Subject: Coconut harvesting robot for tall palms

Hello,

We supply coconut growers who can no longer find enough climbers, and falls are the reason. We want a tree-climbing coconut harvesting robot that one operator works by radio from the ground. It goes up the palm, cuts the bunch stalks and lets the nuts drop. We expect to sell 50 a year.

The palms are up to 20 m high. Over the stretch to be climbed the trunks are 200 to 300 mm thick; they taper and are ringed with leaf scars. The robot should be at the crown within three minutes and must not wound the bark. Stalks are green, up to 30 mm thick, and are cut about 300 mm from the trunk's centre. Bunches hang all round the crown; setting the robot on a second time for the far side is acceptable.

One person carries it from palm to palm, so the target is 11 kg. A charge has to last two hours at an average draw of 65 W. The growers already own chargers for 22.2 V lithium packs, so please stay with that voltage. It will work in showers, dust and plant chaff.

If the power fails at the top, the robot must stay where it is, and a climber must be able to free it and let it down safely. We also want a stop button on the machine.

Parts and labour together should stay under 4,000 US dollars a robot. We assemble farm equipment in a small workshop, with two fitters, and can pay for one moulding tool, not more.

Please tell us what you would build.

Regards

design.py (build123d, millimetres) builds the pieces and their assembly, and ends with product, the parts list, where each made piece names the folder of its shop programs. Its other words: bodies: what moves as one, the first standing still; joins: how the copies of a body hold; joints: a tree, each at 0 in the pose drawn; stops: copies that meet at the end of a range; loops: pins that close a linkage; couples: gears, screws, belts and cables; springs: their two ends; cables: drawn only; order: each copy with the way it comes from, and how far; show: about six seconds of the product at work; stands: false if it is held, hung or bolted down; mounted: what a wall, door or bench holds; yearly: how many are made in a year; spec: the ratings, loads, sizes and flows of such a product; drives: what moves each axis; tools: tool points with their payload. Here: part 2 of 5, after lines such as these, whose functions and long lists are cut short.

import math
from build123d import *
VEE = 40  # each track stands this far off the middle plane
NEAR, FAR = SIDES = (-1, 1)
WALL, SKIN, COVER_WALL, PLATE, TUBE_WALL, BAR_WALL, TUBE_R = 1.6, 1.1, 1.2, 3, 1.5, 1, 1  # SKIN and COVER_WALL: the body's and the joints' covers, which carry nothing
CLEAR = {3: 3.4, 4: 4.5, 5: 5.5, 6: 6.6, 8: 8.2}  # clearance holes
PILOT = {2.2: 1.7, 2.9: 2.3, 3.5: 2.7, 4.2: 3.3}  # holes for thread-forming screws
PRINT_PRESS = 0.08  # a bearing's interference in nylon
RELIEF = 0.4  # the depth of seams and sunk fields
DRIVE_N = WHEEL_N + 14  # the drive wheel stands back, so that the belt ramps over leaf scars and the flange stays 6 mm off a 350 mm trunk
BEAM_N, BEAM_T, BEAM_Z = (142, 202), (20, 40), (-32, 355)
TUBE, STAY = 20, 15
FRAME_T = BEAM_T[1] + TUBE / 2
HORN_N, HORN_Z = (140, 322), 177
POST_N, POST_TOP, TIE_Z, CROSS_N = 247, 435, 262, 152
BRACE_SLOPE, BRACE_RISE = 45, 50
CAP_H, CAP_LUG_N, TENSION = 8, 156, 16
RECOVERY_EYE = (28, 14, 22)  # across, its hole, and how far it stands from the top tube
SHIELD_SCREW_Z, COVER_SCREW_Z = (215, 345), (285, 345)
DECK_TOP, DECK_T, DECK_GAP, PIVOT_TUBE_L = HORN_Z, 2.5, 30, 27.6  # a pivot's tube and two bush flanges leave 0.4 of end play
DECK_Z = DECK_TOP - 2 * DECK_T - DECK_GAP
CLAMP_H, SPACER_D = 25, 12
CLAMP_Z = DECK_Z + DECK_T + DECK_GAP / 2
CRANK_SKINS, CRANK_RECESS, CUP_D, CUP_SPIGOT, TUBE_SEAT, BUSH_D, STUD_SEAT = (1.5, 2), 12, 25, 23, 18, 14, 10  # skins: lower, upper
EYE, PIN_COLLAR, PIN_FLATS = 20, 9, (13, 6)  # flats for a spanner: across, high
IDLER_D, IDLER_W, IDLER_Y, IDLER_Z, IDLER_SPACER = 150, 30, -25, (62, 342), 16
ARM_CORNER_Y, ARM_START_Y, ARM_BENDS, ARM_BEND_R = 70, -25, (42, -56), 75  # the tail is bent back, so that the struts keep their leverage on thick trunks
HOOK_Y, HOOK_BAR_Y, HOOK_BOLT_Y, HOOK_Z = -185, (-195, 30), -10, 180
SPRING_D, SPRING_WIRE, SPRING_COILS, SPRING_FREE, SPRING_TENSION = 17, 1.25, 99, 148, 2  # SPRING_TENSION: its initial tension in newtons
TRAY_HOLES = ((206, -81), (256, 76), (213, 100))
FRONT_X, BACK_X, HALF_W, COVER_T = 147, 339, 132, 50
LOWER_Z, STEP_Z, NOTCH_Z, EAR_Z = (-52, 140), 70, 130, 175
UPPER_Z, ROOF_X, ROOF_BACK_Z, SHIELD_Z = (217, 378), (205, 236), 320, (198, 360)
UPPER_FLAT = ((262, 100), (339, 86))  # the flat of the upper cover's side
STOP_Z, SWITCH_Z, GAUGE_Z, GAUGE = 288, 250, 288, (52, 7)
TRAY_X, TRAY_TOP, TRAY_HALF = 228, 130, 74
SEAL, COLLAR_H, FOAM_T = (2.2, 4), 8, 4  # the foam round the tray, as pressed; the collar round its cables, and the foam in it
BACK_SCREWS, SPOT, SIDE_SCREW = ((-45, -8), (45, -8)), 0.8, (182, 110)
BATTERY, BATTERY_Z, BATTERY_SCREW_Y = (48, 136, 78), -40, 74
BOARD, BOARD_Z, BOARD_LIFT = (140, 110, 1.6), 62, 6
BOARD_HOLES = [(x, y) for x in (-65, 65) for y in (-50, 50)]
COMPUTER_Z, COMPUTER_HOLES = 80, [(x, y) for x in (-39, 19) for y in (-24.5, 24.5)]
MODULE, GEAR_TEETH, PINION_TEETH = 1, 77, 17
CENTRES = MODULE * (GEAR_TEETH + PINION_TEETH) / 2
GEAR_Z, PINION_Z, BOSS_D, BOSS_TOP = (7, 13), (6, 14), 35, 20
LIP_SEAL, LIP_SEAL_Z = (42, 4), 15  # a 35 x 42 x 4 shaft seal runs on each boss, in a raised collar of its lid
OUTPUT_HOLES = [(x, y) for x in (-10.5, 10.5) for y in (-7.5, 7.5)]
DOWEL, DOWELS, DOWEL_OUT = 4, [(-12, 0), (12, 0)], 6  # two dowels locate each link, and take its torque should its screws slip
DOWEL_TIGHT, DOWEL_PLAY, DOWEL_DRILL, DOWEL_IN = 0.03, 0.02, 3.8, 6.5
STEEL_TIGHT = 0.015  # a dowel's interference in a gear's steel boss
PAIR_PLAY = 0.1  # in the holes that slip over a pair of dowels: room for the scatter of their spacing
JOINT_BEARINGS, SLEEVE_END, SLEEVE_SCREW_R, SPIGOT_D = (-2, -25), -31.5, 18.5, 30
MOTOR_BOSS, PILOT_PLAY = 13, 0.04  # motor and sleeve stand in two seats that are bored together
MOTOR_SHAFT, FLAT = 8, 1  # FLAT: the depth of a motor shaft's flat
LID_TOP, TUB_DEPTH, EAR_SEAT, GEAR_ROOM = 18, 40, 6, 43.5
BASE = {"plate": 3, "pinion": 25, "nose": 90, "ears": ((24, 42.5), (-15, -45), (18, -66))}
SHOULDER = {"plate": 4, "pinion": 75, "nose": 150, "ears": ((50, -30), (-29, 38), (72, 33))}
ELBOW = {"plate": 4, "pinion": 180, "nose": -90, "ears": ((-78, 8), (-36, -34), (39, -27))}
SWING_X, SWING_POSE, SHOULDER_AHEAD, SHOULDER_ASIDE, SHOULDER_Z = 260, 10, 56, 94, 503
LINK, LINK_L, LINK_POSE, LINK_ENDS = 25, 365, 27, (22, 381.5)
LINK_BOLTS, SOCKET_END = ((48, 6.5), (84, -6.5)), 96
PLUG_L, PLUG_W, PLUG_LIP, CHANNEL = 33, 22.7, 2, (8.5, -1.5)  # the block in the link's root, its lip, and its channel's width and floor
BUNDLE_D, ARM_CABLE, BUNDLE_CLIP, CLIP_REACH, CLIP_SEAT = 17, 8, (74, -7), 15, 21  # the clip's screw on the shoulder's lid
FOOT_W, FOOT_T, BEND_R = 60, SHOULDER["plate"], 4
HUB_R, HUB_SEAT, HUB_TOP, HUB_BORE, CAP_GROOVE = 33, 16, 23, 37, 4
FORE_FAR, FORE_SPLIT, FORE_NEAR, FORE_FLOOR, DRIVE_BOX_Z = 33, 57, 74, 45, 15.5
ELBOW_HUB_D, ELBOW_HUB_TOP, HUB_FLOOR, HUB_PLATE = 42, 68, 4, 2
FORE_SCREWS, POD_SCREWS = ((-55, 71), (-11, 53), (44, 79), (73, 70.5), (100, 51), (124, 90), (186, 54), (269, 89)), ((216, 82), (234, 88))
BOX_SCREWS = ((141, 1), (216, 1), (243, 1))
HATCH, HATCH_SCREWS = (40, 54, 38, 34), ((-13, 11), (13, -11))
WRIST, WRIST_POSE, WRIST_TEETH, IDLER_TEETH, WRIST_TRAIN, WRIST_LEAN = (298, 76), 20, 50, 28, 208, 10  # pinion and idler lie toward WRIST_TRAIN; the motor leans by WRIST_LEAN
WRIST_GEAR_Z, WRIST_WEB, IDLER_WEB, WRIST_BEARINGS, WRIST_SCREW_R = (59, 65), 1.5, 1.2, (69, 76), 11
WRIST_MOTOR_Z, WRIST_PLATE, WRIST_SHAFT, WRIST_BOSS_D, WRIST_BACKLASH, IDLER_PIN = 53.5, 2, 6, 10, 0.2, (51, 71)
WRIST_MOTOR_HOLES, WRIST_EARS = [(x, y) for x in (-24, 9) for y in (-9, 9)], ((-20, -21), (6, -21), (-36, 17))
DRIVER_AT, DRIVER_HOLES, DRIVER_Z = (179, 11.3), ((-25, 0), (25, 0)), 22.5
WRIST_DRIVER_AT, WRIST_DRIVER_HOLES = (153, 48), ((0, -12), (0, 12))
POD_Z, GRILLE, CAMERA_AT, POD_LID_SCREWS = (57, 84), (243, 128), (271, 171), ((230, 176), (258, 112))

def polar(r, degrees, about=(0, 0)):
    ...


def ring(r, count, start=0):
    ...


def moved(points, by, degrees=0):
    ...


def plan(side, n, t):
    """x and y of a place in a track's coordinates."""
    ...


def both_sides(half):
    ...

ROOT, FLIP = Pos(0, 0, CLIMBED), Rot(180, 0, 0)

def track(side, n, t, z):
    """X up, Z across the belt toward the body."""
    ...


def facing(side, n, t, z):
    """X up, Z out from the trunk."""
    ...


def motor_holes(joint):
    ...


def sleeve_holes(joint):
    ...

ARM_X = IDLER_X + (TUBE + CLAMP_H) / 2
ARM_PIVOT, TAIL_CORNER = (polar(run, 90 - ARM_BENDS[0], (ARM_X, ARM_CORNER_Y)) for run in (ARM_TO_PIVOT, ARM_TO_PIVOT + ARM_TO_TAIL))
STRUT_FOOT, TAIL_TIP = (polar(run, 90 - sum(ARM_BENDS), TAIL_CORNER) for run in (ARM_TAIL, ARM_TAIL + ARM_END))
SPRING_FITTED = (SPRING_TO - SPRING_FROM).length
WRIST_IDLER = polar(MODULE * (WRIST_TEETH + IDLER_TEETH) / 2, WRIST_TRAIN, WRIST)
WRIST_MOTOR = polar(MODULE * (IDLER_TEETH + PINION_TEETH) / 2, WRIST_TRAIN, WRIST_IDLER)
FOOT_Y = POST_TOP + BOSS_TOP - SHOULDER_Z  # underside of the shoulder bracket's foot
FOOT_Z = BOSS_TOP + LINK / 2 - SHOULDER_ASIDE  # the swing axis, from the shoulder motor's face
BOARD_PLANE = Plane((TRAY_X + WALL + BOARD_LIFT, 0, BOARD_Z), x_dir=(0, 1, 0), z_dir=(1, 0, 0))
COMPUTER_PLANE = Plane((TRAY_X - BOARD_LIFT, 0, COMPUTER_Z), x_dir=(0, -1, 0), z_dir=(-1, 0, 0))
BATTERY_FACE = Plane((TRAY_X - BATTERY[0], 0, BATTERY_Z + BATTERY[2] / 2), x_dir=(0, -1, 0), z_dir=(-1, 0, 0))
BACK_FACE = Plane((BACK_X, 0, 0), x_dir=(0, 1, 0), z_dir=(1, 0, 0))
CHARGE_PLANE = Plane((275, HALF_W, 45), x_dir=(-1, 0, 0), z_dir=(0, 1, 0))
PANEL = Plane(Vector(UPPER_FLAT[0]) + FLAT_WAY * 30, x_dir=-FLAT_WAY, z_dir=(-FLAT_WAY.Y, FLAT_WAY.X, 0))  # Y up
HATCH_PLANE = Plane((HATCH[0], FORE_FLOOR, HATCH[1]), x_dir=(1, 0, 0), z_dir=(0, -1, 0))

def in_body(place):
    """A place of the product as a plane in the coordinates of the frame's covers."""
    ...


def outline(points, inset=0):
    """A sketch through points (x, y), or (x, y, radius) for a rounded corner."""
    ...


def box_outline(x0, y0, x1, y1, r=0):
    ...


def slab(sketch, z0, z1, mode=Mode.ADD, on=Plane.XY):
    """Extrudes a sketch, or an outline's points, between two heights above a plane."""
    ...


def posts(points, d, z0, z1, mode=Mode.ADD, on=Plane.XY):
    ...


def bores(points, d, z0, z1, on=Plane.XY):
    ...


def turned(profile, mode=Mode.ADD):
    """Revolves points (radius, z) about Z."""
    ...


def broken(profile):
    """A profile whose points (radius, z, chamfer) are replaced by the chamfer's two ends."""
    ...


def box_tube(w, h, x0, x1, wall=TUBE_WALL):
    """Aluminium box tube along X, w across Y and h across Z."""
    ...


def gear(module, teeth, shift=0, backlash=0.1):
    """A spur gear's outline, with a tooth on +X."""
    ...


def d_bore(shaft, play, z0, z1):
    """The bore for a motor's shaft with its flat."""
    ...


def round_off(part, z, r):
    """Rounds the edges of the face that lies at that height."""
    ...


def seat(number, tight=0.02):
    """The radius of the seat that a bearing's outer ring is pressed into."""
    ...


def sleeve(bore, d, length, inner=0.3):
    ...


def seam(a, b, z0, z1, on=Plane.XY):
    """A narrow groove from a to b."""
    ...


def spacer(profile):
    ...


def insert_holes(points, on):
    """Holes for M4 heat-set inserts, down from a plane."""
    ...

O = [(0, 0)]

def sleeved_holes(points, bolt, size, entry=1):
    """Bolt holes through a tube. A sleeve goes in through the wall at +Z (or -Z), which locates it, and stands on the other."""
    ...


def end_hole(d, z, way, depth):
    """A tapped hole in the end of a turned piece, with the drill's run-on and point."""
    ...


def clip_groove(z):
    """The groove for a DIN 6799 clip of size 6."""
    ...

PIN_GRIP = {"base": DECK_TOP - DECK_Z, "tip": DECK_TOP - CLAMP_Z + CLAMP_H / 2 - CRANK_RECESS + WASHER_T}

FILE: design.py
PIN_SEAT = {"base": 0, "tip": CLAMP_Z + CLAMP_H / 2 - DECK_TOP}
PIN_CLIP, PIN_THREAD = PIN_COLLAR + EYE + 0.3, 13


def actuator_pin_profile(end):
    foot, top = 2 - PIN_GRIP[end] - PIN_THREAD, PIN_CLIP + 3
    return broken([(0, foot), (4, foot, 0.8), (4, PIN_SEAT[end]), (7.8, PIN_SEAT[end]), (7.8, PIN_COLLAR), (4, PIN_COLLAR), (4, top, 0.5), (0, top)])


def actuator_pin(end):
    with BuildPart() as pin:
        turned(actuator_pin_profile(end))
        clip_groove(PIN_CLIP)
        for side in SIDES:
            slab(box_outline(-10, side * PIN_FLATS[0] / 2, 10, side * 10), PIN_COLLAR - PIN_FLATS[1], PIN_COLLAR, Mode.SUBTRACT)
    return pin.part


def make_base_pin():
    return actuator_pin("base")


def make_tip_pin():
    return actuator_pin("tip")


ARM_WALL = 2
ARM_HOLES = [(ARM_PIVOT, TUBE_SEAT), (STRUT_FOOT, STUD_SEAT), ((ARM_X, HOOK_BOLT_Y), CLEAR[5])]


def make_clamp_arm():  # behind the trunk
    with BuildPart() as arm:
        with BuildLine():
            FilletPolyline((ARM_X, ARM_START_Y), (ARM_X, ARM_CORNER_Y), TAIL_CORNER, TAIL_TIP, radius=ARM_BEND_R)
        with BuildSketch(Plane((ARM_X, ARM_START_Y, 0), x_dir=(1, 0, 0), z_dir=(0, 1, 0))):
            RectangleRounded(CLAMP_H, CLAMP_H, TUBE_R)
            Rectangle(CLAMP_H - 2 * ARM_WALL, CLAMP_H - 2 * ARM_WALL, mode=Mode.SUBTRACT)
        sweep()
        for point, d in ARM_HOLES:
            bores([point], d, -CLAMP_H, CLAMP_H)
    return arm.part


CARRIER_Z = (IDLER_Z[0] - 14, IDLER_Z[1] + 14)


def make_idler_carrier():
    with BuildPart() as carrier:
        box_tube(TUBE, TUBE, *CARRIER_Z)
        sleeved_holes([(z, 0) for z in IDLER_Z], 8, TUBE, -1)
    return carrier.part


def make_hook_bar():
    with BuildPart() as bar:
        box_tube(TUBE, TUBE, *HOOK_BAR_Y, BAR_WALL)
        sleeved_holes([(HOOK_Y, 0), (HOOK_BOLT_Y, 0)], 5, TUBE)
    return bar.part


def make_spring():
    loop = (SPRING_D - SPRING_WIRE) / 2
    with BuildPart() as spring:
        turned(box_outline(SPRING_D / 2 - SPRING_WIRE, 1.5 * loop, SPRING_D / 2, SPRING_FITTED - 1.5 * loop))
        for z in (loop, SPRING_FITTED - loop):
            with Locations(Pos(0, 0, z) * Rot(90, 0, 0)):
                Torus(loop, SPRING_WIRE / 2 - 0.02)
        posts(O, 2 * SPRING_D, 0, SPRING_FITTED, Mode.INTERSECT)
    return spring.part


# ---------------------------------------------------------------- covers
def flank(t, x=None, y=None):
    """The point of a far-side flank, parallel to the track, that has this x or this y."""
    c, s = polar(1, VEE)
    return plan(FAR, (x - t * s) / c if y is None else (y + t * c) / s, t)


def lower_plan(half=HALF_W, back=BACK_X, corner=45, inset=0):
    t = COVER_T + inset
    return both_sides([(*flank(t, x=FRONT_X + inset), 5), (*flank(t, y=half - inset), 5), (back - inset, half - inset, corner - inset)])


WAIST_PLAN = both_sides([(*flank(COVER_T, x=FRONT_X), 5), (*flank(COVER_T, y=HALF_W), 5), (258, HALF_W, 7), (259, 108, 9), (BACK_X, 80, 12)])

BELLY = [(LOWER_Z[0], 86, 324, 16), (-50, 93, 331, 21), (-45, 100, 336, 26), (-37, 107, 338.5, 30), (-26, 116, BACK_X, 35), (-13, 124, BACK_X, 40), (3, 130, BACK_X, 44), (22, HALF_W, BACK_X, 45)]  # z, half width, back, corner
LUG_Z = BEAM_Z[0] - CAP_H


def lower_body(inset):
    top = BELLY[-1][0]
    with BuildPart(mode=Mode.PRIVATE) as body:
        slab(lower_plan(inset=inset), top, STEP_Z - inset)
        round_off(body, STEP_Z - inset, 4 - inset)
        slab(outline(WAIST_PLAN, inset), STEP_Z - 10, EAR_Z + inset)
        loft([Plane.XY.offset(z + inset * (top - z) / (top - LOWER_Z[0])) * outline(lower_plan(*row, inset)) for z, *row in BELLY])
    return body.part


def make_lower_cover():
    with BuildPart() as cover:
        add(lower_body(0))
        for side in SIDES:  # lugs under the beams
            slab([(*plan(side, CAP_LUG_N + n, t), r) for n, t, r in ((-6, COVER_T + 1, 0), (-6, 23, 5), (7, 23, 5), (7, COVER_T + 1, 0))], LUG_Z - 6, LUG_Z)
        add(lower_body(SKIN), mode=Mode.SUBTRACT)
        posts(BACK_SCREWS, 11, -SKIN - SPOT, -SPOT, on=BACK_FACE)
        bores(BACK_SCREWS, 8.4, -SPOT, 2, BACK_FACE)
        slab([(0, -200), (216, -200), (216, -100), (262, -100), (262, -200), (400, -200), (400, 200), (0, 200)], LOWER_Z[1], 200, Mode.SUBTRACT)  # leaves the ear under the near horn
        slab(box_outline(0, -200, 216, 200), NOTCH_Z, 200, Mode.SUBTRACT)  # clears the deck bolts, and lets rain run off the tray
        bores([plan(side, CAP_LUG_N, sum(BEAM_T) / 2) for side in SIDES], CLEAR[4], LUG_Z - 6, LUG_Z)
        bores(BACK_SCREWS, CLEAR[4], -SKIN - SPOT, 0, BACK_FACE)
        for side in SIDES:
            bores(O, CLEAR[4], -1, SKIN + 1, in_body(track(side, SIDE_SCREW[0], COVER_T, SIDE_SCREW[1])))
        bores(O, 12.2, -4, 1, CHARGE_PLANE)  # 12 mm charge socket
        bores([(170, -40), (170, 40)], 4, LOWER_Z[0] - 1, LOWER_Z[0] + 4)  # drains
    return cover.part


POST_FACE = POST_N + TUBE / 2
UPPER_PLAN = both_sides([(ROOF_X[0], 104), (228, 104), (*plan(FAR, POST_FACE + SKIN, 67), 0), (*UPPER_FLAT[0], 22), (*UPPER_FLAT[1], 24)])
UPPER_SIDE_VIEW = [(190, UPPER_Z[0]), (BACK_X + 0.5, UPPER_Z[0], 12), (BACK_X + 0.5, ROOF_BACK_Z, 8), (ROOF_X[1], UPPER_Z[1], 30), (190, UPPER_Z[1])]
UPPER_FRONT_VIEW = [(-80, UPPER_Z[0] - 0.5, 14), (80, UPPER_Z[0] - 0.5, 14), (130, 250), (130, 400), (-130, 400), (-130, 250)]


def upper_body(inset):
    with BuildPart(mode=Mode.PRIVATE) as body:
        slab(outline(UPPER_PLAN, inset), UPPER_Z[0] - 1, UPPER_Z[1] + 1)
        slab(outline(UPPER_SIDE_VIEW, inset), -2 * HALF_W, 2 * HALF_W, Mode.INTERSECT, Plane.XZ)
        slab(outline(UPPER_FRONT_VIEW, inset), 0, 2 * BACK_X, Mode.INTERSECT, Plane.YZ)
    return body.part


def make_upper_cover():
    with BuildPart() as cover:
        add(upper_body(0))
        for side in SIDES:  # flanges on the posts
            slab([plan(side, POST_FACE + n, t) for n, t in ((0, 43), (SKIN, 43), (SKIN, 68), (0, 68))], HORN_Z + TUBE + BRACE_RISE + 14, UPPER_Z[1] - 3)
        add(upper_body(SKIN), mode=Mode.SUBTRACT)
        slab(box_outline(190, -110, 230, 110), 0, SHIELD_Z[1] + 0.5, Mode.SUBTRACT)  # open toward the shield
        slab([(200, -76), (322, -66, 14), (322, 66, 14), (200, 76)], 0, UPPER_Z[0] + 6, Mode.SUBTRACT)  # open over the actuator
        for side in SIDES:
            for z in COVER_SCREW_Z:
                bores(O, 3.9, 0, SKIN, in_body(facing(side, POST_FACE, FRAME_T, z)))
        bores([(0, STOP_Z)], 16.2, -4, 1, PANEL)  # 16 mm stop button
        slab(moved(box_outline(-9.6, -6.5, 9.6, 6.5), (0, SWITCH_Z)), -4, 1, Mode.SUBTRACT, PANEL)  # rocker switch
        slab(moved(box_outline(-GAUGE[0] / 2, -GAUGE[1] / 2, GAUGE[0] / 2, GAUGE[1] / 2, 1), (0, GAUGE_Z)), -4, 1, Mode.SUBTRACT, BACK_FACE)
    return cover.part


def make_shield():
    """Closes the track motors' room toward the trunk."""
    edge, back = BEAM_T[1] + 1, POST_N - TUBE / 2 - 2
    with BuildPart() as shield:
        slab(both_sides([plan(FAR, BEAM_N[0] - SKIN, edge), plan(FAR, back, edge), (210, 104)]), SHIELD_Z[1] - SKIN, SHIELD_Z[1])
        slab(box_outline(SWING_X + RIB_X[0] - STAY - RECOVERY_EYE[2] - RECOVERY_EYE[0] / 2 - 2, -PLATE, 220, PLATE, 2), *SHIELD_Z, Mode.SUBTRACT)  # passes the recovery eye on the way in
        slab(both_sides([plan(FAR, BEAM_N[0] - SKIN, edge + 1), plan(FAR, BEAM_N[0] - SKIN, 23), plan(FAR, BEAM_N[0], 23), plan(FAR, BEAM_N[0], edge + 2)]), *SHIELD_Z)
        for side in SIDES:
            for front, thick, low in ((DRIVE_N + 26, SKIN, SHIELD_Z[0]), (BEAM_N[0] - 1, 4, SHIELD_Z[1] - 8)):  # side strip, and the rib that ties it to the front wall
                slab([plan(side, n, t) for n, t in ((front, edge), (back, edge), (back, edge + thick), (front, edge + thick))], low, SHIELD_Z[1])
            for z in SHIELD_SCREW_Z:
                bores(O, 3.9, -SKIN, 0, in_body(facing(side, BEAM_N[0], sum(BEAM_T) / 2, z)))
    return shield.part


LID_SLOT, TRAY_EDGE, SEAL_FREE = (268, 34, 310, 70), SKIN + SEAL[0], 3
RISERS = {"near track": ((288, 41), 6), "far track": ((275, 52), 6), "clamp": ((297, 40), 5), "swing": ((284, 62), 6), "panel": ((275, 63), 5), "gauge": ((305, 44), 3), "arm": ((299, 58), 17)}  # where each cable rises, and its size


def make_tray_seal():  # as thick as it is before the cover squeezes it
    with BuildPart() as seal:
        slab(outline(WAIST_PLAN, TRAY_EDGE - SEAL_FREE), TRAY_TOP - SEAL[1], TRAY_TOP)
        slab(outline(WAIST_PLAN, TRAY_EDGE), TRAY_TOP - SEAL[1], TRAY_TOP, Mode.SUBTRACT)
    return seal.part


def make_cable_seal():  # two close the tray's collar round the cables; they are slit to each hole to take them
    with BuildPart() as seal:
        slab(box_outline(*LID_SLOT, 8), 0, FOAM_T)
        for where, d in RISERS.values():
            bores([where], d, 0, FOAM_T)
    return seal.part


def make_tray():
    """Roofs the lower cover, and carries the battery, the computer and the main board."""
    front, half, top = TRAY_X - BATTERY[0], BATTERY[1] / 2 + 0.3, BATTERY_Z + BATTERY[2] + 0.3
    with BuildPart() as tray:
        slab(outline(WAIST_PLAN, TRAY_EDGE), TRAY_TOP - SEAL[1], TRAY_TOP)
        slab(outline(WAIST_PLAN, TRAY_EDGE + WALL), TRAY_TOP - SEAL[1], TRAY_TOP - WALL, Mode.SUBTRACT)  # leaves a skirt for the seal
        slab(box_outline(TRAY_X, -TRAY_HALF, TRAY_X + WALL, TRAY_HALF), BATTERY_Z - WALL, TRAY_TOP - WALL)
        slab(box_outline(-38, BATTERY_Z + 12, 38, top - 12, 8), TRAY_X, TRAY_X + WALL, Mode.SUBTRACT, Plane.YZ)
        slab(box_outline(-62, 64, 62, 96, 8), TRAY_X, TRAY_X + WALL, Mode.SUBTRACT, Plane.YZ)
        for y in (-TRAY_HALF, TRAY_HALF - WALL):  # side ribs
            slab([(TRAY_X + 1, BATTERY_Z), (TRAY_X + 1, TRAY_TOP - 1), (TRAY_X - 36, TRAY_TOP - 1), (TRAY_X - 10, 80), (TRAY_X - 10, BATTERY_Z)], -y - WALL, -y, on=Plane.XZ)
        slab(box_outline(-half - WALL, BATTERY_Z - WALL, half + WALL, top + WALL), front + 14, TRAY_X, on=Plane.YZ)  # battery pocket
        posts([(y, 0) for y in (-BATTERY_SCREW_Y, BATTERY_SCREW_Y)], 10, -BATTERY[0], 0, on=BATTERY_FACE)
        slab(box_outline(-half, BATTERY_Z, half, top), front, TRAY_X, Mode.SUBTRACT, Plane.YZ)
        slab(box_outline(front + 20, -45, TRAY_X - 5, 45, 5), BATTERY_Z - WALL, top + WALL, Mode.SUBTRACT)  # air passes the pack through the pocket's floor and roof
        slab(box_outline(-52, 111, 52, 122, 5), TRAY_X, TRAY_X + WALL, Mode.SUBTRACT, Plane.YZ)
        insert_holes([(y, 0) for y in (-BATTERY_SCREW_Y, BATTERY_SCREW_Y)], BATTERY_FACE)
        for points, plane, screw in ((BOARD_HOLES, BOARD_PLANE, 2.9), (COMPUTER_HOLES, COMPUTER_PLANE, 2.2)):
            posts(points, 2.3 * screw, -BOARD_LIFT - WALL, 0, on=plane)  # flush with the wall's other face, where the battery lies
            bores(points, PILOT[screw], -BOARD_LIFT - WALL, 0, plane)
        posts(BACK_SCREWS, 9, TRAY_X + 1 - BACK_X, -SKIN - SPOT, on=BACK_FACE)
        bores(BACK_SCREWS, 5, TRAY_X - BACK_X, 0, BACK_FACE)
        for side in SIDES:
            seat = in_body(track(side, SIDE_SCREW[0], COVER_T + SKIN, SIDE_SCREW[1]) * FLIP)
            slab(box_outline(-5, -5, TRAY_TOP - SIDE_SCREW[1] - 1, 5), -11, 0, on=seat)
            insert_holes(O, seat)
        posts(TRAY_HOLES, 12, TRAY_TOP, DECK_Z)
        bores(TRAY_HOLES, CLEAR[4], TRAY_TOP - WALL, DECK_Z)
        slab(outline(box_outline(*LID_SLOT, 8), -WALL), TRAY_TOP, TRAY_TOP + COLLAR_H)  # the cables rise through this collar
        slab(box_outline(*LID_SLOT, 8), TRAY_TOP, TRAY_TOP + COLLAR_H, Mode.SUBTRACT)
        slab(outline(box_outline(*LID_SLOT, 8), 1), TRAY_TOP - WALL, TRAY_TOP, Mode.SUBTRACT)
        add(make_tray_seal(), mode=Mode.SUBTRACT)
    return tray.part


def make_battery_bar():
    with BuildPart() as bar:
        slab(box_outline(-BATTERY_SCREW_Y - 6, -9, BATTERY_SCREW_Y + 6, 9, 6), 0, PLATE)
        bores([(-BATTERY_SCREW_Y, 0), (BATTERY_SCREW_Y, 0)], CLEAR[4], 0, PLATE)
    return bar.part


def make_main_board():
    with BuildPart() as board:
        slab(box_outline(-BOARD[0] / 2, -BOARD[1] / 2, BOARD[0] / 2, BOARD[1] / 2), 0, BOARD[2])
        bores(BOARD_HOLES, 3.2, 0, BOARD[2])
    return board.part


# ---------------------------------------------------------------- the drive of swing, shoulder and elbow
GEAR_TIP = MODULE * (GEAR_TEETH / 2 + 1)
SPINDLE_END, MAGNET_THREAD, GEAR_SPOKES, COLLAR_R = JOINT_BEARINGS[1] + 0.1, 10, 6, 9.8
GEAR_HOLLOWS, END_HOLLOW = ((17, 15, 118), (15, 36.5, 180)), (14, 1.5)  # from the boss and from the spindle's end: across, deep, and the drill's point
MAGNET_SPAN = SPINDLE_END + END_HOLLOW[1], BOSS_TOP - GEAR_HOLLOWS[1][1]  # the thread between them
JOINT_WEB, SHOULDER_WEB, POCKET_FLOOR = 2, 3, 2  # what a recess round the collar leaves of the spokes, and under the boss's two pockets
RECESS_R, RECESS_FILLET, BOSS_FILLET, GEAR_RIM = 34, 0.5, 0.8, 2.7  # GEAR_RIM: the steel under the teeth's roots
JOINT_SPINDLE = broken([(0, SPINDLE_END), (8.5, SPINDLE_END, 0.5), (8.5, PLATE), (COLLAR_R, PLATE), (COLLAR_R, GEAR_Z[0]), (BOSS_D / 2, GEAR_Z[0]), (BOSS_D / 2, BOSS_TOP, 0.5), (0, BOSS_TOP)])
GEAR_WINDOW, BOSS_POCKET, GEAR_CORNER = (4, 180 / GEAR_SPOKES, 18, GEAR_TIP - 2.25 * MODULE - GEAR_RIM), (-6, 24, 0, 16), 3.2  # each wedge's apex and half angle, its inner and outer radius


def wedge(apex, spread, inner, outer):
    """A sketch of a wedge along X between two radii, with round corners."""
    with BuildSketch(mode=Mode.PRIVATE) as sketch:
        Circle(outer)
        if inner:
            Circle(inner, mode=Mode.SUBTRACT)
        add(outline([(apex, 0), *(polar(2 * outer, side * spread, (apex, 0)) for side in SIDES)]), mode=Mode.INTERSECT)
        fillet(sketch.vertices(), GEAR_CORNER)
    return sketch.sketch


def joint_gear(dowel_hole, web):
    """Gear, output boss and hollow spindle in one: steel, with teeth hardened by induction; its hollows are greased against rust."""
    under = GEAR_Z[1] - web
    with BuildPart(mode=Mode.PRIVATE) as pocket:
        slab(wedge(*BOSS_POCKET), under + POCKET_FLOOR, BOSS_TOP)
        round_off(pocket, under + POCKET_FLOOR, RECESS_FILLET)
    with BuildPart() as wheel:
        turned(JOINT_SPINDLE)
        end_hole(8, SPINDLE_END, 1, MAGNET_THREAD)
        slab(gear(MODULE, GEAR_TEETH), *GEAR_Z)
        fillet([e for e in wheel.edges().filter_by(GeomType.CIRCLE).filter_by_position(Axis.Z, GEAR_Z[1], GEAR_Z[1]) if math.isclose(e.radius, BOSS_D / 2)], BOSS_FILLET)
        for d, deep, tip in GEAR_HOLLOWS:
            turned([(0, BOSS_TOP), (d / 2, BOSS_TOP), (d / 2, BOSS_TOP - deep), (0, BOSS_TOP - deep - d / 2 / math.tan(math.radians(tip / 2)))], Mode.SUBTRACT)
        bores(O, END_HOLLOW[0], SPINDLE_END, MAGNET_SPAN[0])
        turned(box_outline(COLLAR_R, GEAR_Z[0] - 1, RECESS_R, under, RECESS_FILLET), Mode.SUBTRACT)
        with PolarLocations(0, 2, 90):
            add(pocket.part, mode=Mode.SUBTRACT)
        for k in range(GEAR_SPOKES):
            slab(wedge(*GEAR_WINDOW).rotate(Axis.Z, 360 * k / GEAR_SPOKES), GEAR_Z[0], BOSS_TOP, Mode.SUBTRACT)
        bores(OUTPUT_HOLES, 4, GEAR_Z[0], BOSS_TOP)
        bores(DOWELS, DOWEL_DRILL, GEAR_Z[0], BOSS_TOP)
        bores(DOWELS, dowel_hole, BOSS_TOP - DOWEL_IN, BOSS_TOP)  # reamed in the boss only, which stays soft
    return wheel.part


def make_joint_gear():
    """Swing and elbow. Its dowels are pressed in on the bench."""
    return joint_gear(DOWEL - STEEL_TIGHT, JOINT_WEB)


def make_shoulder_gear():
    """It carries the whole arm, on a thicker web. Its dowels are fast in the link."""
    return joint_gear(DOWEL + PAIR_PLAY, SHOULDER_WEB)


HARDENED_PLAY = 0.08  # for the retaining compound


def make_joint_pinion():
    with BuildPart() as pinion:
        slab(gear(MODULE, PINION_TEETH), *PINION_Z)
        d_bore(MOTOR_SHAFT, HARDENED_PLAY, *PINION_Z)
    return pinion.part


SLEEVE_R, WAIST_R, SLEEVE_WAIST = 21.5, 14.5, (SLEEVE_END + 4, -7)
JOINT_SLEEVE = broken([(seat("6803"), SLEEVE_END, 0.4), (SLEEVE_R, SLEEVE_END, 0.3), (SLEEVE_R, 0), ((SPIGOT_D - PILOT_PLAY) / 2, 0), ((SPIGOT_D - PILOT_PLAY) / 2, PLATE, 0.4), (seat("6803"), PLATE, 0.4),
                       (seat("6803"), JOINT_BEARINGS[0]), (11.8, JOINT_BEARINGS[0]), (11.8, JOINT_BEARINGS[1] + 5), (seat("6803"), JOINT_BEARINGS[1] + 5)])
JOINT_SPACER = sleeve(17.2, 19.8, JOINT_BEARINGS[0] - JOINT_BEARINGS[1] - 5)
ENCODER_HOLES = ring(SLEEVE_SCREW_R, 2, 45)


def make_joint_sleeve():  # seats for two 6803 bearings
    with BuildPart() as part:
        turned(JOINT_SLEEVE)
        turned(box_outline(WAIST_R, SLEEVE_WAIST[0], SLEEVE_R + 1, SLEEVE_WAIST[1]), Mode.SUBTRACT)
        bores(ring(SLEEVE_SCREW_R, 4, 45), 3, SLEEVE_WAIST[1], 0)
        bores(ring(SLEEVE_SCREW_R, 2, 45), 3, SLEEVE_END, SLEEVE_WAIST[0])
    return part.part


def make_joint_spacer():  # between the inner rings
    return spacer(JOINT_SPACER)


MAGNET_HEAD, MAGNET_SHANK, SPANNER_HOLES = 4, 8.5, ring(6.8, 2)
MAGNET_SCREW = broken([(0, -MAGNET_HEAD + 3), (3.05, -MAGNET_HEAD + 3), (3.05, -MAGNET_HEAD), (9.8, -MAGNET_HEAD, 0.4), (9.8, 0), (4, 0), (4, MAGNET_SHANK, 0.8), (0, MAGNET_SHANK)])
MAGNET_RELIEF = (3.1, 0, 2)


def make_magnet_screw():
    """Keeps the spindle in its bearings, and carries the encoder's magnet."""
    with BuildPart() as screw:
        turned(MAGNET_SCREW)
        turned(box_outline(MAGNET_RELIEF[0], MAGNET_RELIEF[1], 5, MAGNET_RELIEF[2]), Mode.SUBTRACT)
        bores(SPANNER_HOLES, 2.5, -MAGNET_HEAD, 0)
    return screw.part


def joint_seats(joint):
    return [(O, SPIGOT_D), ([polar(CENTRES, joint["pinion"])], MOTOR_BOSS + PILOT_PLAY)]


def joint_holes(joint):
    return [*joint_seats(joint), (motor_holes(joint), CLEAR[4]), (sleeve_holes(joint), CLEAR[3]), (joint["ears"], CLEAR[3])]


BASE_PLATE = [(-39, -20, 4), (-22, -51, 6), (22.5, -78, 6), (27, -30, 12), (63, -22, 5), (63, 39, 5), (27, 49.5, 6), (-39, 20, 4)]
ELBOW_PLATE = [(-83, 2, 4), (-66, -22, 8), (-39, -40, 4), (20, -40, 20), (45, -31, 5), (45, -12, 6), (SOCKET_END - 5, -12, 3), (SOCKET_END - 5, 12, 3), (27, 12, 6), (17, 24, 8), (-27, 24, 4), (-27, 41, 4), (-67, 41, 4), (-67, 22, 4), (-83, 14, 4)]
ELBOW_WINDOWS = [box_outline(-26, -33, 22, -24, 3), box_outline(-57, 13, -37, 29, 4), [(-58, -20, 2), (-32, -20, 2), (-43, -31, 2)]]
FOOT_X = (SHOULDER_AHEAD - FOOT_W / 2, SHOULDER_AHEAD + FOOT_W / 2)
BEND_Y, FOOT_END = FOOT_Y + FOOT_T + BEND_R, FOOT_Z - BOSS_D / 2
SHOULDER_PLATE = [(FOOT_X[1], BEND_Y), (FOOT_X[1], 30, 6), (7, 75, 8), (-38, 40, 6), (-22, -22, 14), (FOOT_X[0], -26, 4), (FOOT_X[0], BEND_Y)]
SHOULDER_WINDOWS = [[(36, -14, 5), (68, -14, 5), (68, 22, 5), (50, 6, 5)], [(16, 29, 3), (32, 21, 3), (44, 40, 3), (27, 50, 3)]]
FOOT_HOLES, FOOT_DOWELS = (moved(points, (SHOULDER_AHEAD, FOOT_Z)) for points in (OUTPUT_HOLES, DOWELS))


def joint_plate(points, joint):
    slab(points, 0, joint["plate"])
    for where, d in joint_holes(joint):
        bores(where, d, 0, joint["plate"])


def make_top_deck():
    with BuildPart() as deck:
        joint_plate(BASE_PLATE, BASE)
        slab([(-13, -32, 3), (19, -32, 3), (16, -60, 3)], 0, BASE["plate"], Mode.SUBTRACT)
    return deck.part


RIB_Y, RIB_X = 24, (plan(FAR, POST_N, FRAME_T + TUBE / 2)[0] + STAY / 2 - SWING_X, 12)


def make_deck_rib():  # leads the arm's moment from the top deck into the top tube
    with BuildPart() as rib:
        slab([(RIB_X[0], 0), (RIB_X[0], -STAY), (RIB_X[0] + 10, -STAY), (RIB_X[1], -5, 2), (RIB_X[1], 0)], 0, PLATE)
    return rib.part


def make_recovery_eye():
    """Welded to the top tube: it takes the karabiner of the line on which a stranded robot is let down."""
    across, hole, out = RECOVERY_EYE
    with BuildPart() as eye:
        slab([(0, 0), (0, 2 - STAY), (-6, 2 - STAY), (-14, -across, 8), (-out - across / 2, -across, across / 2 - 0.5), (-out - across / 2, 0, across / 2 - 0.5)], 0, PLATE)
        bores([(-out, -across / 2)], hole, 0, PLATE)
    return eye.part


def make_shoulder_bracket():
    with BuildPart() as bracket:
        joint_plate(SHOULDER_PLATE, SHOULDER)
        for window in SHOULDER_WINDOWS:
            slab(window, 0, FOOT_T, Mode.SUBTRACT)
        slab([(BEND_Y, 0), (BEND_Y, FOOT_T), (FOOT_Y, FOOT_T, BEND_R + FOOT_T), (FOOT_Y, FOOT_END), (FOOT_Y + FOOT_T, FOOT_END), (FOOT_Y + FOOT_T, 0, BEND_R)], *FOOT_X, on=Plane.YZ)
        bores(FOOT_HOLES, CLEAR[4], -FOOT_Y - FOOT_T, -FOOT_Y, Plane.XZ)
        bores(FOOT_DOWELS, DOWEL + PAIR_PLAY, -FOOT_Y - FOOT_T, -FOOT_Y, Plane.XZ)
    return bracket.part


def make_elbow_plate():
    with BuildPart() as plate:
        joint_plate(ELBOW_PLATE, ELBOW)
        for window in ELBOW_WINDOWS:
            slab(window, 0, ELBOW["plate"], Mode.SUBTRACT)
        bores(LINK_BOLTS, CLEAR[4], 0, ELBOW["plate"])
    return plate.part


# ---------------------------------------------------------------- arm covers
G = GEAR_ROOM
BASE_LID = [(-G, -G, 26), (8, -88, 14), (68, -88, 14), (68, 52, 18), (-G, 52, 40)]
BASE_TUB = [(-24, -60.4, 10), (8, -88, 14), (68, -88, 14), (68, 52, 18), (-24, 52, 24)]
SHOULDER_COVER = [(-G, -G, 42), (98, -G, 14), (117, 14, 10), (2, 85, 20), (-G, 42, 20)]
SHOULDER_PANEL, ELBOW_SEAM = [(64, -25, 1), (94, -11, 2), (101, -13, 2), (93, -36, 2), (64, -36, 1)], ((12, -G), (33, 14))  # a sunk field; the seam between drum and socket
ELBOW_COVER = [(-87, -G, 20), (22, -G, 60), (SOCKET_END, -23), (SOCKET_END, 16), (G, 16, 6), (G - 3, G, 20), (-23, G, 8), (-23, 105, 12), (-71, 105, 12), (-71, 56, 16), (-87, 42, 16)]
ELBOW_SPOTS, MOUTH = ((-66, 31), (-32, 33)), (-25, 18, -37.5, 12)  # two sunk spots in the lid; the lip round the socket's mouth, in y and z
ELBOW_SIDE_VIEW = [(-100, -TUB_DEPTH), (50, -TUB_DEPTH, 80), (SOCKET_END + 4, -35), (SOCKET_END + 4, 9), (58, LID_TOP, 60), (-100, LID_TOP)]


def shell(points, z, edge, side_view=None, wall=WALL):
    """The outside and the room of a cup from z = 0 to z, with that edge radius."""
    way, solids = math.copysign(1, z), []
    for inset in (0, wall):
        with BuildPart(mode=Mode.PRIVATE) as solid:
            slab(outline(points, inset), *sorted((-way * inset, z + way * (bool(side_view) - inset))))
            if side_view:
                slab(outline(side_view, inset), -200, 200, Mode.INTERSECT, Plane.XZ)
            crown = [f for f in solid.faces() if way * f.normal_at().Z > 0.9]
            rim = [e for f in crown for e in f.edges() if sum(any(e.is_same(o) for o in g.edges()) for g in crown) == 1]
            fillet([e for e in rim if not side_view or e.center().X < SOCKET_END - 2], edge - inset)
        solids.append(solid.part)
    return solids


def joint_lid(points, joint, edge, side_view=None, wall=COVER_WALL):
    cup, room = shell(points, LID_TOP, edge, side_view, wall)
    add(cup)
    add(room, mode=Mode.SUBTRACT)
    posts(joint["ears"], 8.5, joint["plate"], LID_TOP - 1)
    bores(joint["ears"], 6.2, EAR_SEAT, LID_TOP)
    bores(joint["ears"], 3.2, joint["plate"], EAR_SEAT)
    top = LIP_SEAL_Z + LIP_SEAL[1]
    posts(O, LIP_SEAL[0] + 5, LIP_SEAL_Z - 1.2, top)
    turned(broken([(0, LIP_SEAL_Z), (LIP_SEAL[0] / 2, LIP_SEAL_Z), (LIP_SEAL[0] / 2, top, 0.4), (LIP_SEAL[0] / 2 + 1, top), (0, top + 1)]), Mode.SUBTRACT)
    bores(O, BOSS_D + 3, LIP_SEAL_Z - 1.2, top)


def joint_tub(points, joint, edge, side_view=None):
    cup, room = shell(points, -TUB_DEPTH, edge, side_view, COVER_WALL)
    add(cup)
    add(room, mode=Mode.SUBTRACT)
    posts(joint["ears"], 6.5, 1 - TUB_DEPTH, 0)
    bores(joint["ears"], PILOT[2.9], -12, 0)


def make_base_lid():
    with BuildPart() as lid:
        joint_lid(BASE_LID, BASE, 8)
    return lid.part


BASE_INLET = (11, -22)


def make_base_tub():
    with BuildPart() as tub:
        joint_tub(BASE_TUB, BASE, 7)
        bores([BASE_INLET], 12, -54, -48, Plane.XZ)  # motor and encoder lead
        for y in (-RIB_Y, RIB_Y):  # the deck's ribs and their welds
            slab(box_outline(RIB_X[0], y - 4, RIB_X[0] + 3.5, y + 4), -STAY - 1, 0, Mode.SUBTRACT)
        slab(moved(box_outline(-20, -2.5, 20, 2.5, 2), (8, -55), 20), -TUB_DEPTH, WALL - TUB_DEPTH, Mode.SUBTRACT)  # vent
        slab(box_outline(23, -21, 46, -3, 3), 87, 89.5, on=Plane.XZ)  # pad over the motor's tabs
    return tub.part

def make_shoulder_lid():
    with BuildPart() as lid:
        joint_lid(SHOULDER_COVER, SHOULDER, 5, wall=WALL)
        slab(box_outline(FOOT_X[0] - 0.5, -G - 1, FOOT_X[1] + 0.5, WALL - G + 1), 0, FOOT_T + 0.5, Mode.SUBTRACT)  # the bracket comes out here
        slab(SHOULDER_PANEL, LID_TOP - RELIEF, LID_TOP, Mode.SUBTRACT)
        posts([BUNDLE_CLIP], 10, CLIP_SEAT - 14, CLIP_SEAT)  # seat of the bundle's clip
        bores([BUNDLE_CLIP], PILOT[4.2], CLIP_SEAT - 12.5, CLIP_SEAT)
    return lid.part


SHOULDER_INLET = Plane((104, -25, -17), z_dir=(*polar(1, -18), 0))


def make_shoulder_tub():
    with BuildPart() as tub:
        joint_tub(SHOULDER_COVER, SHOULDER, 7)
        slab(box_outline(FOOT_X[0] - 0.5, -G - 1, FOOT_X[1] + 0.5, WALL - G + 1), -BEND_R - 0.5, 0, Mode.SUBTRACT)
        bores(O, 12, -3, 2, SHOULDER_INLET)  # motor and encoder lead
    return tub.part


def make_elbow_lid():
    with BuildPart() as lid:
        joint_lid(ELBOW_COVER, ELBOW, 4, ELBOW_SIDE_VIEW)
        slab(box_outline(MOUTH[0], 0, MOUTH[1], MOUTH[3]), SOCKET_END - COVER_WALL, SOCKET_END + 1, on=Plane.YZ)
        bores(ELBOW_SPOTS, 5, LID_TOP - RELIEF, LID_TOP)
        seam(*ELBOW_SEAM, LID_TOP - RELIEF, LID_TOP)
        seam((ELBOW_SEAM[0][0], 0), (ELBOW_SEAM[0][0], LID_TOP), G - RELIEF, G, Plane.XZ)
    return lid.part


ELBOW_EXIT, LINK_EXIT, LINK_ENTRY, GROMMET_D = (8, -LINK / 2), 38, LINK_L - 60, 19  # the cable's holes under the elbow, and under and on the link


def make_elbow_tub():
    half = LINK / 2 + 0.3
    with BuildPart() as tub:
        joint_tub(ELBOW_COVER, ELBOW, 4, ELBOW_SIDE_VIEW)
        slab(box_outline(MOUTH[0], MOUTH[2], MOUTH[1], 0), SOCKET_END - COVER_WALL, SOCKET_END + 1, on=Plane.YZ)
        slab(box_outline(SOCKET_END - WALL - 1, -half, SOCKET_END + 1, half), -LINK - 0.3, 0, Mode.SUBTRACT)
        bores([ELBOW_EXIT], 12, G - WALL - 1, G, Plane.XZ)
        seam((ELBOW_SEAM[0][0], -TUB_DEPTH), (ELBOW_SEAM[0][0], 0), G - RELIEF, G, Plane.XZ)
    return tub.part


ROOT_HOLES, ROOT_DOWELS = (moved(points, (LINK_L, 0)) for points in (OUTPUT_HOLES, DOWELS))


def make_upper_link():
    with BuildPart() as link:
        box_tube(LINK, LINK, *LINK_ENDS, BAR_WALL)
        sleeved_holes(LINK_BOLTS, 4, LINK, -1)
        bores(ROOT_HOLES, CLEAR[4], -LINK, LINK)
        bores(ROOT_DOWELS, DOWEL + PAIR_PLAY, -LINK, 0)
        bores([(LINK_L, 0)], PILOT[3.5], 0, LINK)
        bores([(LINK_EXIT, 0)], GROMMET_D, 0, LINK, Plane.XZ)
        bores([(LINK_ENTRY, 0)], GROMMET_D, -LINK, 0, Plane.XZ)
    return link.part


PLUG_HOLE = 4.3


def make_link_block():
    """Bears the screws' squeeze in the link's root. Its lip stops on the tube's end, and the dowels are pressed in through the tube's reamed holes before its glue cures."""
    half, end = PLUG_W / 2, PLUG_L / 2
    with BuildPart() as block:
        slab(box_outline(-end, -half, end + PLUG_LIP, half, 1), -half, LINK / 2)
        slab(box_outline(-PLUG_L, -LINK, end, LINK), half, LINK, Mode.SUBTRACT)
        slab(box_outline(-PLUG_L, -CHANNEL[0] / 2, PLUG_L, CHANNEL[0] / 2), CHANNEL[1], LINK, Mode.SUBTRACT)
        bores(OUTPUT_HOLES, PLUG_HOLE, -half, half)
        bores(DOWELS, DOWEL - DOWEL_TIGHT, -half, 0)
    return block.part


def make_hub_plate():  # spreads the elbow screws' load on the forearm's nylon, and takes the dowels' ends
    with BuildPart() as plate:
        posts(O, BOSS_D + 1, 0, HUB_PLATE)
        bores(OUTPUT_HOLES, CLEAR[4], 0, HUB_PLATE)
        bores(DOWELS, DOWEL + PAIR_PLAY, 0, HUB_PLATE)
    return plate.part


def cap_seat(floor, top):
    """The well over a joint's screws, with the groove that a hub cap snaps into."""
    bores(O, HUB_BORE, floor, top)
    bores(O, HUB_BORE + 1.2, top - CAP_GROOVE - 3, top - CAP_GROOVE)


def make_link_hub():
    """The dome over the upper link's root; the arm's cable lies on it."""
    half, core = LINK / 2 + 0.2, ELBOW_HUB_D / 2
    with BuildPart() as hub:
        turned([(0, 0.5 - LINK / 2), (HUB_R, 0.5 - LINK / 2), (HUB_R, HUB_TOP, 11.5), (0, HUB_TOP)])
        turned([(core, -LINK), (HUB_R - WALL, -LINK), (HUB_R - WALL, HUB_TOP - WALL, 11.5 - WALL), (core, HUB_TOP - WALL)], Mode.SUBTRACT)
        bores(O, 2 * core + 1, -LINK, 4)
        slab(box_outline(-2 * HUB_R, -half, HUB_R - 7, half), -LINK, LINK / 2, Mode.SUBTRACT)
        cap_seat(HUB_SEAT, HUB_TOP)
        bores(OUTPUT_HOLES, 7.8, 0, HUB_SEAT)  # the link's screws bear on the tube
        bores(O, 3.9, 0, HUB_SEAT)
    return hub.part


# ---------------------------------------------------------------- forearm
FORE_OUTLINE = [(-68, FORE_FLOOR, 6), (192, FORE_FLOOR, 12), (226, 8, 24), (266, 8, 14), (284, 46.5, 6), (WRIST[0] + 29.5, 46.5, 29), (WRIST[0] + 29.5, 105.5, 29), (276, 105.5, 20),
                (258, 96, 12), (206, 96, 40), (114, 107, 5), (92, 76, 8), (62, 76, 4), (54, 87, 5), (-68, 85, 22)]
DRIVE_BOX = box_outline(135, -5, 263, 68, 5)
ROOT_CABLE, FLOOR_CABLE, BOX_CABLE, TOP_CABLES = (62, 46), (72, 48), (22, 36), ((203, 65), (186, 65))  # holes in the root's tail and floor, the box's end and the beam's top
TOP_HOLE, TOP_SEAT, TOP_WALL = 8, 99.5, 4.5
SHELL_PILOTS = {FORE_SCREWS[5]: 1.2, FORE_SCREWS[7]: 0}  # with each socket's travel along the beam: the one far from the wrist is a slot
ROOT_END, WRIST_BOSS, TAPER = 54, 28, (80, 134)  # over TAPER the inner half runs out into a flat lid
NECK_RIBS, NECK_RIB = (66.4, 82), [(104, FORE_SPLIT - 13), (TAPER[1], FORE_SPLIT - 1.5), (160, FORE_SPLIT - 1.5), (142, FORE_SPLIT + 9), (122, FORE_SPLIT + 9)]


def slot(middle, d, travel):
    """A sketch of a slot along X; without travel it is round."""
    with BuildSketch(mode=Mode.PRIVATE) as sketch:
        with Locations(middle):
            if travel:
                SlotCenterToCenter(travel, d)
            else:
                Circle(d / 2)
    return sketch.sketch


def near_half(keep, screws):
    """The forearm's outer half, on one side of the root box's seam, with its screw seats."""
    cup, room = shell(FORE_OUTLINE, FORE_NEAR - FORE_SPLIT, 3)
    with Locations((0, 0, FORE_SPLIT)):
        add(cup)
        add(room, mode=Mode.SUBTRACT)
    split(bisect_by=Plane.YZ.offset(ROOT_END), keep=keep)
    posts(screws, 8.5, FORE_NEAR - 7, FORE_NEAR - 1)
    for pilot in {*screws} & {*SHELL_PILOTS}:  # these sockets locate the wrist's bearings on the body that holds the motor
        slab(slot(pilot, 9.5, SHELL_PILOTS[pilot]), FORE_NEAR - 9, FORE_NEAR - 1)
        slab(slot(pilot, 6.8, SHELL_PILOTS[pilot]), FORE_NEAR - 9, FORE_NEAR - 7, Mode.SUBTRACT)
    bores(screws, 3.2, FORE_NEAR - 7, FORE_NEAR)
    bores([p for p in screws if p not in POD_SCREWS], 6.2, FORE_NEAR - 4, FORE_NEAR)


def make_root_lid():
    with BuildPart() as lid:
        near_half(Keep.BOTTOM, FORE_SCREWS[:3])
        hatch_seat(HATCH_SCREWS[0])
        slab(box_outline(-8, 2, 10, 15, 2), -WALL - 0.5, 0, Mode.SUBTRACT, HATCH_PLANE)
    return lid.part


def make_forearm_shell():
    """The beam with the wrist's bearings, and the lid of the drive box."""
    lower, upper = WRIST_BEARINGS
    with BuildPart() as part:
        near_half(Keep.TOP, [*FORE_SCREWS[3:], *POD_SCREWS])
        with BuildSketch(Plane.XY.offset(FORE_SPLIT)):
            add(outline(DRIVE_BOX))
            add(outline(FORE_OUTLINE, WALL), mode=Mode.SUBTRACT)
        extrude(amount=WALL, dir=(0, 0, 1))
        bores(BOX_SCREWS, 2.5, FORE_SPLIT, FORE_SPLIT + WALL)
        posts([WRIST], 57, lower + 1, FORE_NEAR - 1.5)  # the wall is thicker round the bearings
        posts([WRIST], WRIST_BOSS, lower, upper + 5)
        posts([WRIST], WRIST_BOSS + 1, upper + 1.5, upper + 3)  # the cap snaps over this bead
        for z in WRIST_BEARINGS:  # seats for 6801 bearings
            bores([WRIST], 2 * seat("6801", PRINT_PRESS), z, z + 5)
        bores([WRIST], 18.6, lower, upper)
        posts([WRIST_IDLER], 9, WRIST_GEAR_Z[1] + 0.3, FORE_NEAR - 1)  # steadies the idler's pin, and keeps the idler on
        bores([WRIST_IDLER], DOWEL + 0.2, WRIST_GEAR_Z[1], IDLER_PIN[1] + 0.5)
        for hole in TOP_CABLES:  # flat seats for the grommets
            posts([hole], TOP_HOLE + 4, -TOP_SEAT, TOP_WALL - TOP_SEAT, on=Plane.XZ)
        bores(TOP_CABLES, TOP_HOLE, -TOP_SEAT - 3, -90, Plane.XZ)
    return part.part


def hatch_seat(screw):
    posts([screw], 6, -7, -1, on=HATCH_PLANE)
    bores([screw], PILOT[2.2], -6.5, 0, HATCH_PLANE)


def far_half(keep):
    """The forearm's inner half with the drive box, on one side of the wrist's axis."""
    for inset, mode in ((0, Mode.ADD), (WALL, Mode.SUBTRACT)):
        with BuildPart(mode=Mode.PRIVATE) as solid:
            slab(outline(FORE_OUTLINE, inset), FORE_FAR + inset, FORE_SPLIT + inset)
            slab([(-80, FORE_FAR + inset), (TAPER[0], FORE_FAR + inset), (TAPER[1], FORE_SPLIT - 2.5 + 1.1 * inset), (340, FORE_SPLIT - 2.5 + 1.1 * inset), (340, 80), (-80, 80)], -120, 0, Mode.INTERSECT, Plane.XZ)
            slab(outline(DRIVE_BOX, inset), DRIVE_BOX_Z + inset, FORE_SPLIT + inset)
        add(solid.part, mode=mode)
    bores([WRIST], 31, FORE_SPLIT - 3, FORE_SPLIT)
    split(bisect_by=Plane.YZ.offset(WRIST[0]), keep=keep)


def make_wrist_shroud():  # a piece of its own, so that the body fits the printer
    with BuildPart() as shroud:
        far_half(Keep.TOP)
    return shroud.part


def make_forearm_body():
    """Elbow hub, root box and drive box."""
    foot = LINK / 2 + BOSS_TOP
    ears, boards = moved(WRIST_EARS, WRIST_MOTOR, WRIST_LEAN), moved(DRIVER_HOLES, DRIVER_AT) + moved(WRIST_DRIVER_HOLES, WRIST_DRIVER_AT)
    with BuildPart() as body:
        far_half(Keep.BOTTOM)
        slab([(-17, 0), (17, 0), (19, FORE_FLOOR + 1), (-19, FORE_FLOOR + 1)], FORE_FAR, FORE_FAR + 15)  # web to the hub
        for x in (-19, 16):  # bulkheads behind the web
            slab([(FORE_FLOOR + 1, FORE_FAR + 1), (84, FORE_FAR + 1), (84, FORE_FAR + 8), (57, FORE_FAR + 8), (FORE_FLOOR + 1, FORE_SPLIT - 2)], x, x + 3, on=Plane.YZ)
        with BuildSketch(Plane.XY.offset(FORE_SPLIT)):  # beads that stiffen the rims
            add(outline(FORE_OUTLINE, 1))
            add(outline(FORE_OUTLINE, 4.2), mode=Mode.SUBTRACT)
            add(outline(box_outline(-25, 0, 110, 120)), mode=Mode.INTERSECT)
        extrude(amount=4, dir=(0, 0, -1))
        for y in NECK_RIBS:  # ribs over the flat neck, inside the shell
            slab(NECK_RIB, -y - WALL, -y, on=Plane.XZ)
        posts(O, ELBOW_HUB_D, foot, ELBOW_HUB_TOP)
        cap_seat(foot + HUB_FLOOR, ELBOW_HUB_TOP)
        bores(OUTPUT_HOLES, CLEAR[4], foot, foot + HUB_FLOOR)
        bores(DOWELS, DOWEL + PAIR_PLAY, foot, foot + HUB_FLOOR)
        for x, y in (*FORE_SCREWS, *POD_SCREWS):
            slope = min(max((x - TAPER[0]) / (TAPER[1] - TAPER[0]), 0), 1)
            floor = DRIVE_BOX_Z if 135 < x < 263 and y < 68 else FORE_FAR + slope * (FORE_SPLIT - 2.5 - FORE_FAR)
            posts([(x, y)], 6.5, floor + 1.4, FORE_NEAR - 7)
        bores([*FORE_SCREWS, *POD_SCREWS], PILOT[2.9], FORE_SPLIT - 1, FORE_NEAR)
        posts(BOX_SCREWS, 6, DRIVE_BOX_Z + 1, FORE_SPLIT)
        bores(BOX_SCREWS, PILOT[2.2], FORE_SPLIT - 7, FORE_SPLIT)
        posts(ears, 6.5, DRIVE_BOX_Z + 1, WRIST_MOTOR_Z)
        for (x, y), wall in zip(ears, (DRIVE_BOX[0][1], DRIVE_BOX[0][1], DRIVE_BOX[2][1])):  # ribs from the motor plate's posts to the walls
            slab(box_outline(x - 0.6, y, x + 0.6, wall + math.copysign(1, y - wall)), DRIVE_BOX_Z + 1, WRIST_MOTOR_Z - 8)
        bores(ears, PILOT[2.9], WRIST_MOTOR_Z - 9, WRIST_MOTOR_Z)
        posts([WRIST_IDLER], 9, IDLER_PIN[0] - 1.5, WRIST_GEAR_Z[0] - 0.3)
        bores([WRIST_IDLER], DOWEL - PRINT_PRESS, IDLER_PIN[0], WRIST_GEAR_Z[0])
        posts(boards, 6, DRIVE_BOX_Z + 1, DRIVER_Z)
        bores(boards, PILOT[2.2], DRIVE_BOX_Z + WALL, DRIVER_Z)
        hatch_seat(HATCH_SCREWS[1])
        slab(box_outline(ROOT_CABLE[0] - 4.5, ROOT_CABLE[1] - 4.5, ROOT_CABLE[0] + 4.5, FORE_SPLIT + 5, 4.4), -70, -62, Mode.SUBTRACT, Plane.YZ)  # the link's cable is laid in with its plug on
        bores([FLOOR_CABLE], 10, -FORE_FLOOR - WALL - 1, 1 - FORE_FLOOR, Plane.XZ)
        bores([BOX_CABLE], 9, 134, 138, Plane.YZ)
        slab(box_outline(222, 46, 254, 51, 2), 2, 6, Mode.SUBTRACT, Plane.XZ)  # vent
    return body.part


def slits(z0, z1):
    """Cuts a cap's skirt into four springy tongues."""
    for angle in (0, 90):
        slab(moved(box_outline(-30, -0.6, 30, 0.6), (0, 0), angle), z0, z1, Mode.SUBTRACT)


def make_hub_cap():
    r, skirt = ELBOW_HUB_D / 2, HUB_BORE / 2 - 0.15
    with BuildPart() as cap:
        turned([(0, 3), (r, 3, 2.5), (r, 0), (skirt, 0), (skirt, -CAP_GROOVE), (skirt + 0.55, -CAP_GROOVE), (skirt + 0.55, -CAP_GROOVE - 0.8), (skirt - 0.2, -CAP_GROOVE - 2.8),
                (skirt - 1, -CAP_GROOVE - 2.8), (skirt - 1, 3 - WALL), (0, 3 - WALL)])
        slits(-10, 0)
    return cap.part


def make_wrist_cap():
    bore, bead, top = WRIST_BOSS / 2 + 0.15, WRIST_BEARINGS[1] + 1.5, WRIST_BEARINGS[1] + 11
    with BuildPart() as cap:
        turned([(0, top), (bore + WALL, top, 4), (bore + WALL, FORE_NEAR), (bore + 0.6, FORE_NEAR), (bore, FORE_NEAR + 2), (bore, bead), (bore + 0.5, bead), (bore + 0.5, top - WALL, 2.6), (0, top - WALL)])
        slits(FORE_NEAR, top - 5)
    return cap.part


def make_hatch():
    with BuildPart() as hatch:
        slab(box_outline(-HATCH[2] / 2, -HATCH[3] / 2, HATCH[2] / 2, HATCH[3] / 2, 4), 0, WALL)
        bores(HATCH_SCREWS, 2.5, 0, WALL)
    return hatch.part


POD_OUTLINE = [(222, 96.5), (255, 96.5), (271, 106), (265, 131, 10), (264, 157, 3), (284, 158, 3), (284, 184, 3), (240, 196, 14), (221, 181, 12)]
POD_MIDDLE, POD_CABLE, CAMERA_SIZE = sum(POD_Z) / 2, 109, (20, POD_Z[1] - POD_Z[0] - 2 * WALL - 0.2)


def make_camera_pod():
    with BuildPart() as pod:
        slab(POD_OUTLINE, POD_Z[0] + WALL, POD_Z[1])
        round_off(pod, POD_Z[1], 2.5)
        slab(outline(POD_OUTLINE, WALL), POD_Z[0], POD_Z[1] - WALL, Mode.SUBTRACT)
        slab([(208, 76, 4), (260, 72, 6), (260, 100), (224, 98), (208, 90, 4)], FORE_NEAR, FORE_NEAR + PLATE)  # flange on the beam
        bores(POD_SCREWS, 3.2, FORE_NEAR, FORE_NEAR + PLATE)
        posts(POD_LID_SCREWS, 6, POD_Z[0] + WALL, POD_Z[1] - 1)
        bores(POD_LID_SCREWS, PILOT[2.2], POD_Z[0], POD_Z[0] + 10)
        slab(moved(box_outline(-11, -12, 12, 12), CAMERA_AT), POD_Z[0] + WALL, POD_Z[1] - 1)  # the camera's pocket
        slab(moved(box_outline(-9.1, -10.1, 3.1, 10.1), CAMERA_AT), POD_Z[0], POD_Z[1] - WALL, Mode.SUBTRACT)
        slab(moved(box_outline(-12, -6.2, 11, 6.2), CAMERA_AT), POD_Z[0], POD_Z[1] - WALL, Mode.SUBTRACT)
        bores([(CAMERA_AT[1], POD_MIDDLE)], 12, CAMERA_AT[0] + 10, CAMERA_AT[0] + 15, Plane.YZ)  # the lens looks out here
        for points, d in ((O, 3.5), (ring(5.5, 6), 3), (ring(10.5, 10), 4)):  # grille
            bores(moved(points, GRILLE), d, POD_Z[1] - WALL, POD_Z[1])
        bores([(POD_CABLE, POD_MIDDLE - 4)], 6, 219, 225, Plane.YZ)
    return pod.part


def make_pod_lid():
    with BuildPart() as lid:
        slab(POD_OUTLINE, POD_Z[0], POD_Z[0] + WALL)
        bores(POD_LID_SCREWS, 2.5, POD_Z[0], POD_Z[0] + WALL)
    return lid.part


WRIST_TIP, WRIST_END = MODULE * (WRIST_TEETH / 2 + 1), WRIST_BEARINGS[1] + 4.9
WRIST_SPINDLE = broken([(0, WRIST_GEAR_Z[0]), (7.3, WRIST_GEAR_Z[0]), (7.3, WRIST_BEARINGS[0]), (6, WRIST_BEARINGS[0]), (6, WRIST_END, 0.5), (0, WRIST_END)])
WRIST_RECESS_R, IDLER_RECESS_R = (MODULE * (teeth / 2 - 1.25) - GEAR_RIM for teeth in (WRIST_TEETH, IDLER_TEETH))
WRIST_SPOKES, WRIST_HOLE_D, WRIST_HOLLOW = 4, 3.2, (10, WRIST_BEARINGS[0] + 2)  # the spindle is drilled this wide, up to this height
WRIST_HOLES, WRIST_WINDOW = ring(WRIST_SCREW_R, WRIST_SPOKES, 180 / WRIST_SPOKES), (6.2, 180 / WRIST_SPOKES, 0, WRIST_RECESS_R - 0.3)
IDLER_BORE, IDLER_HUB_R, IDLER_HOLE_D = DOWEL + 0.1, 3.5, 5
IDLER_HOLES = ring((IDLER_HUB_R + IDLER_RECESS_R) / 2, 6)
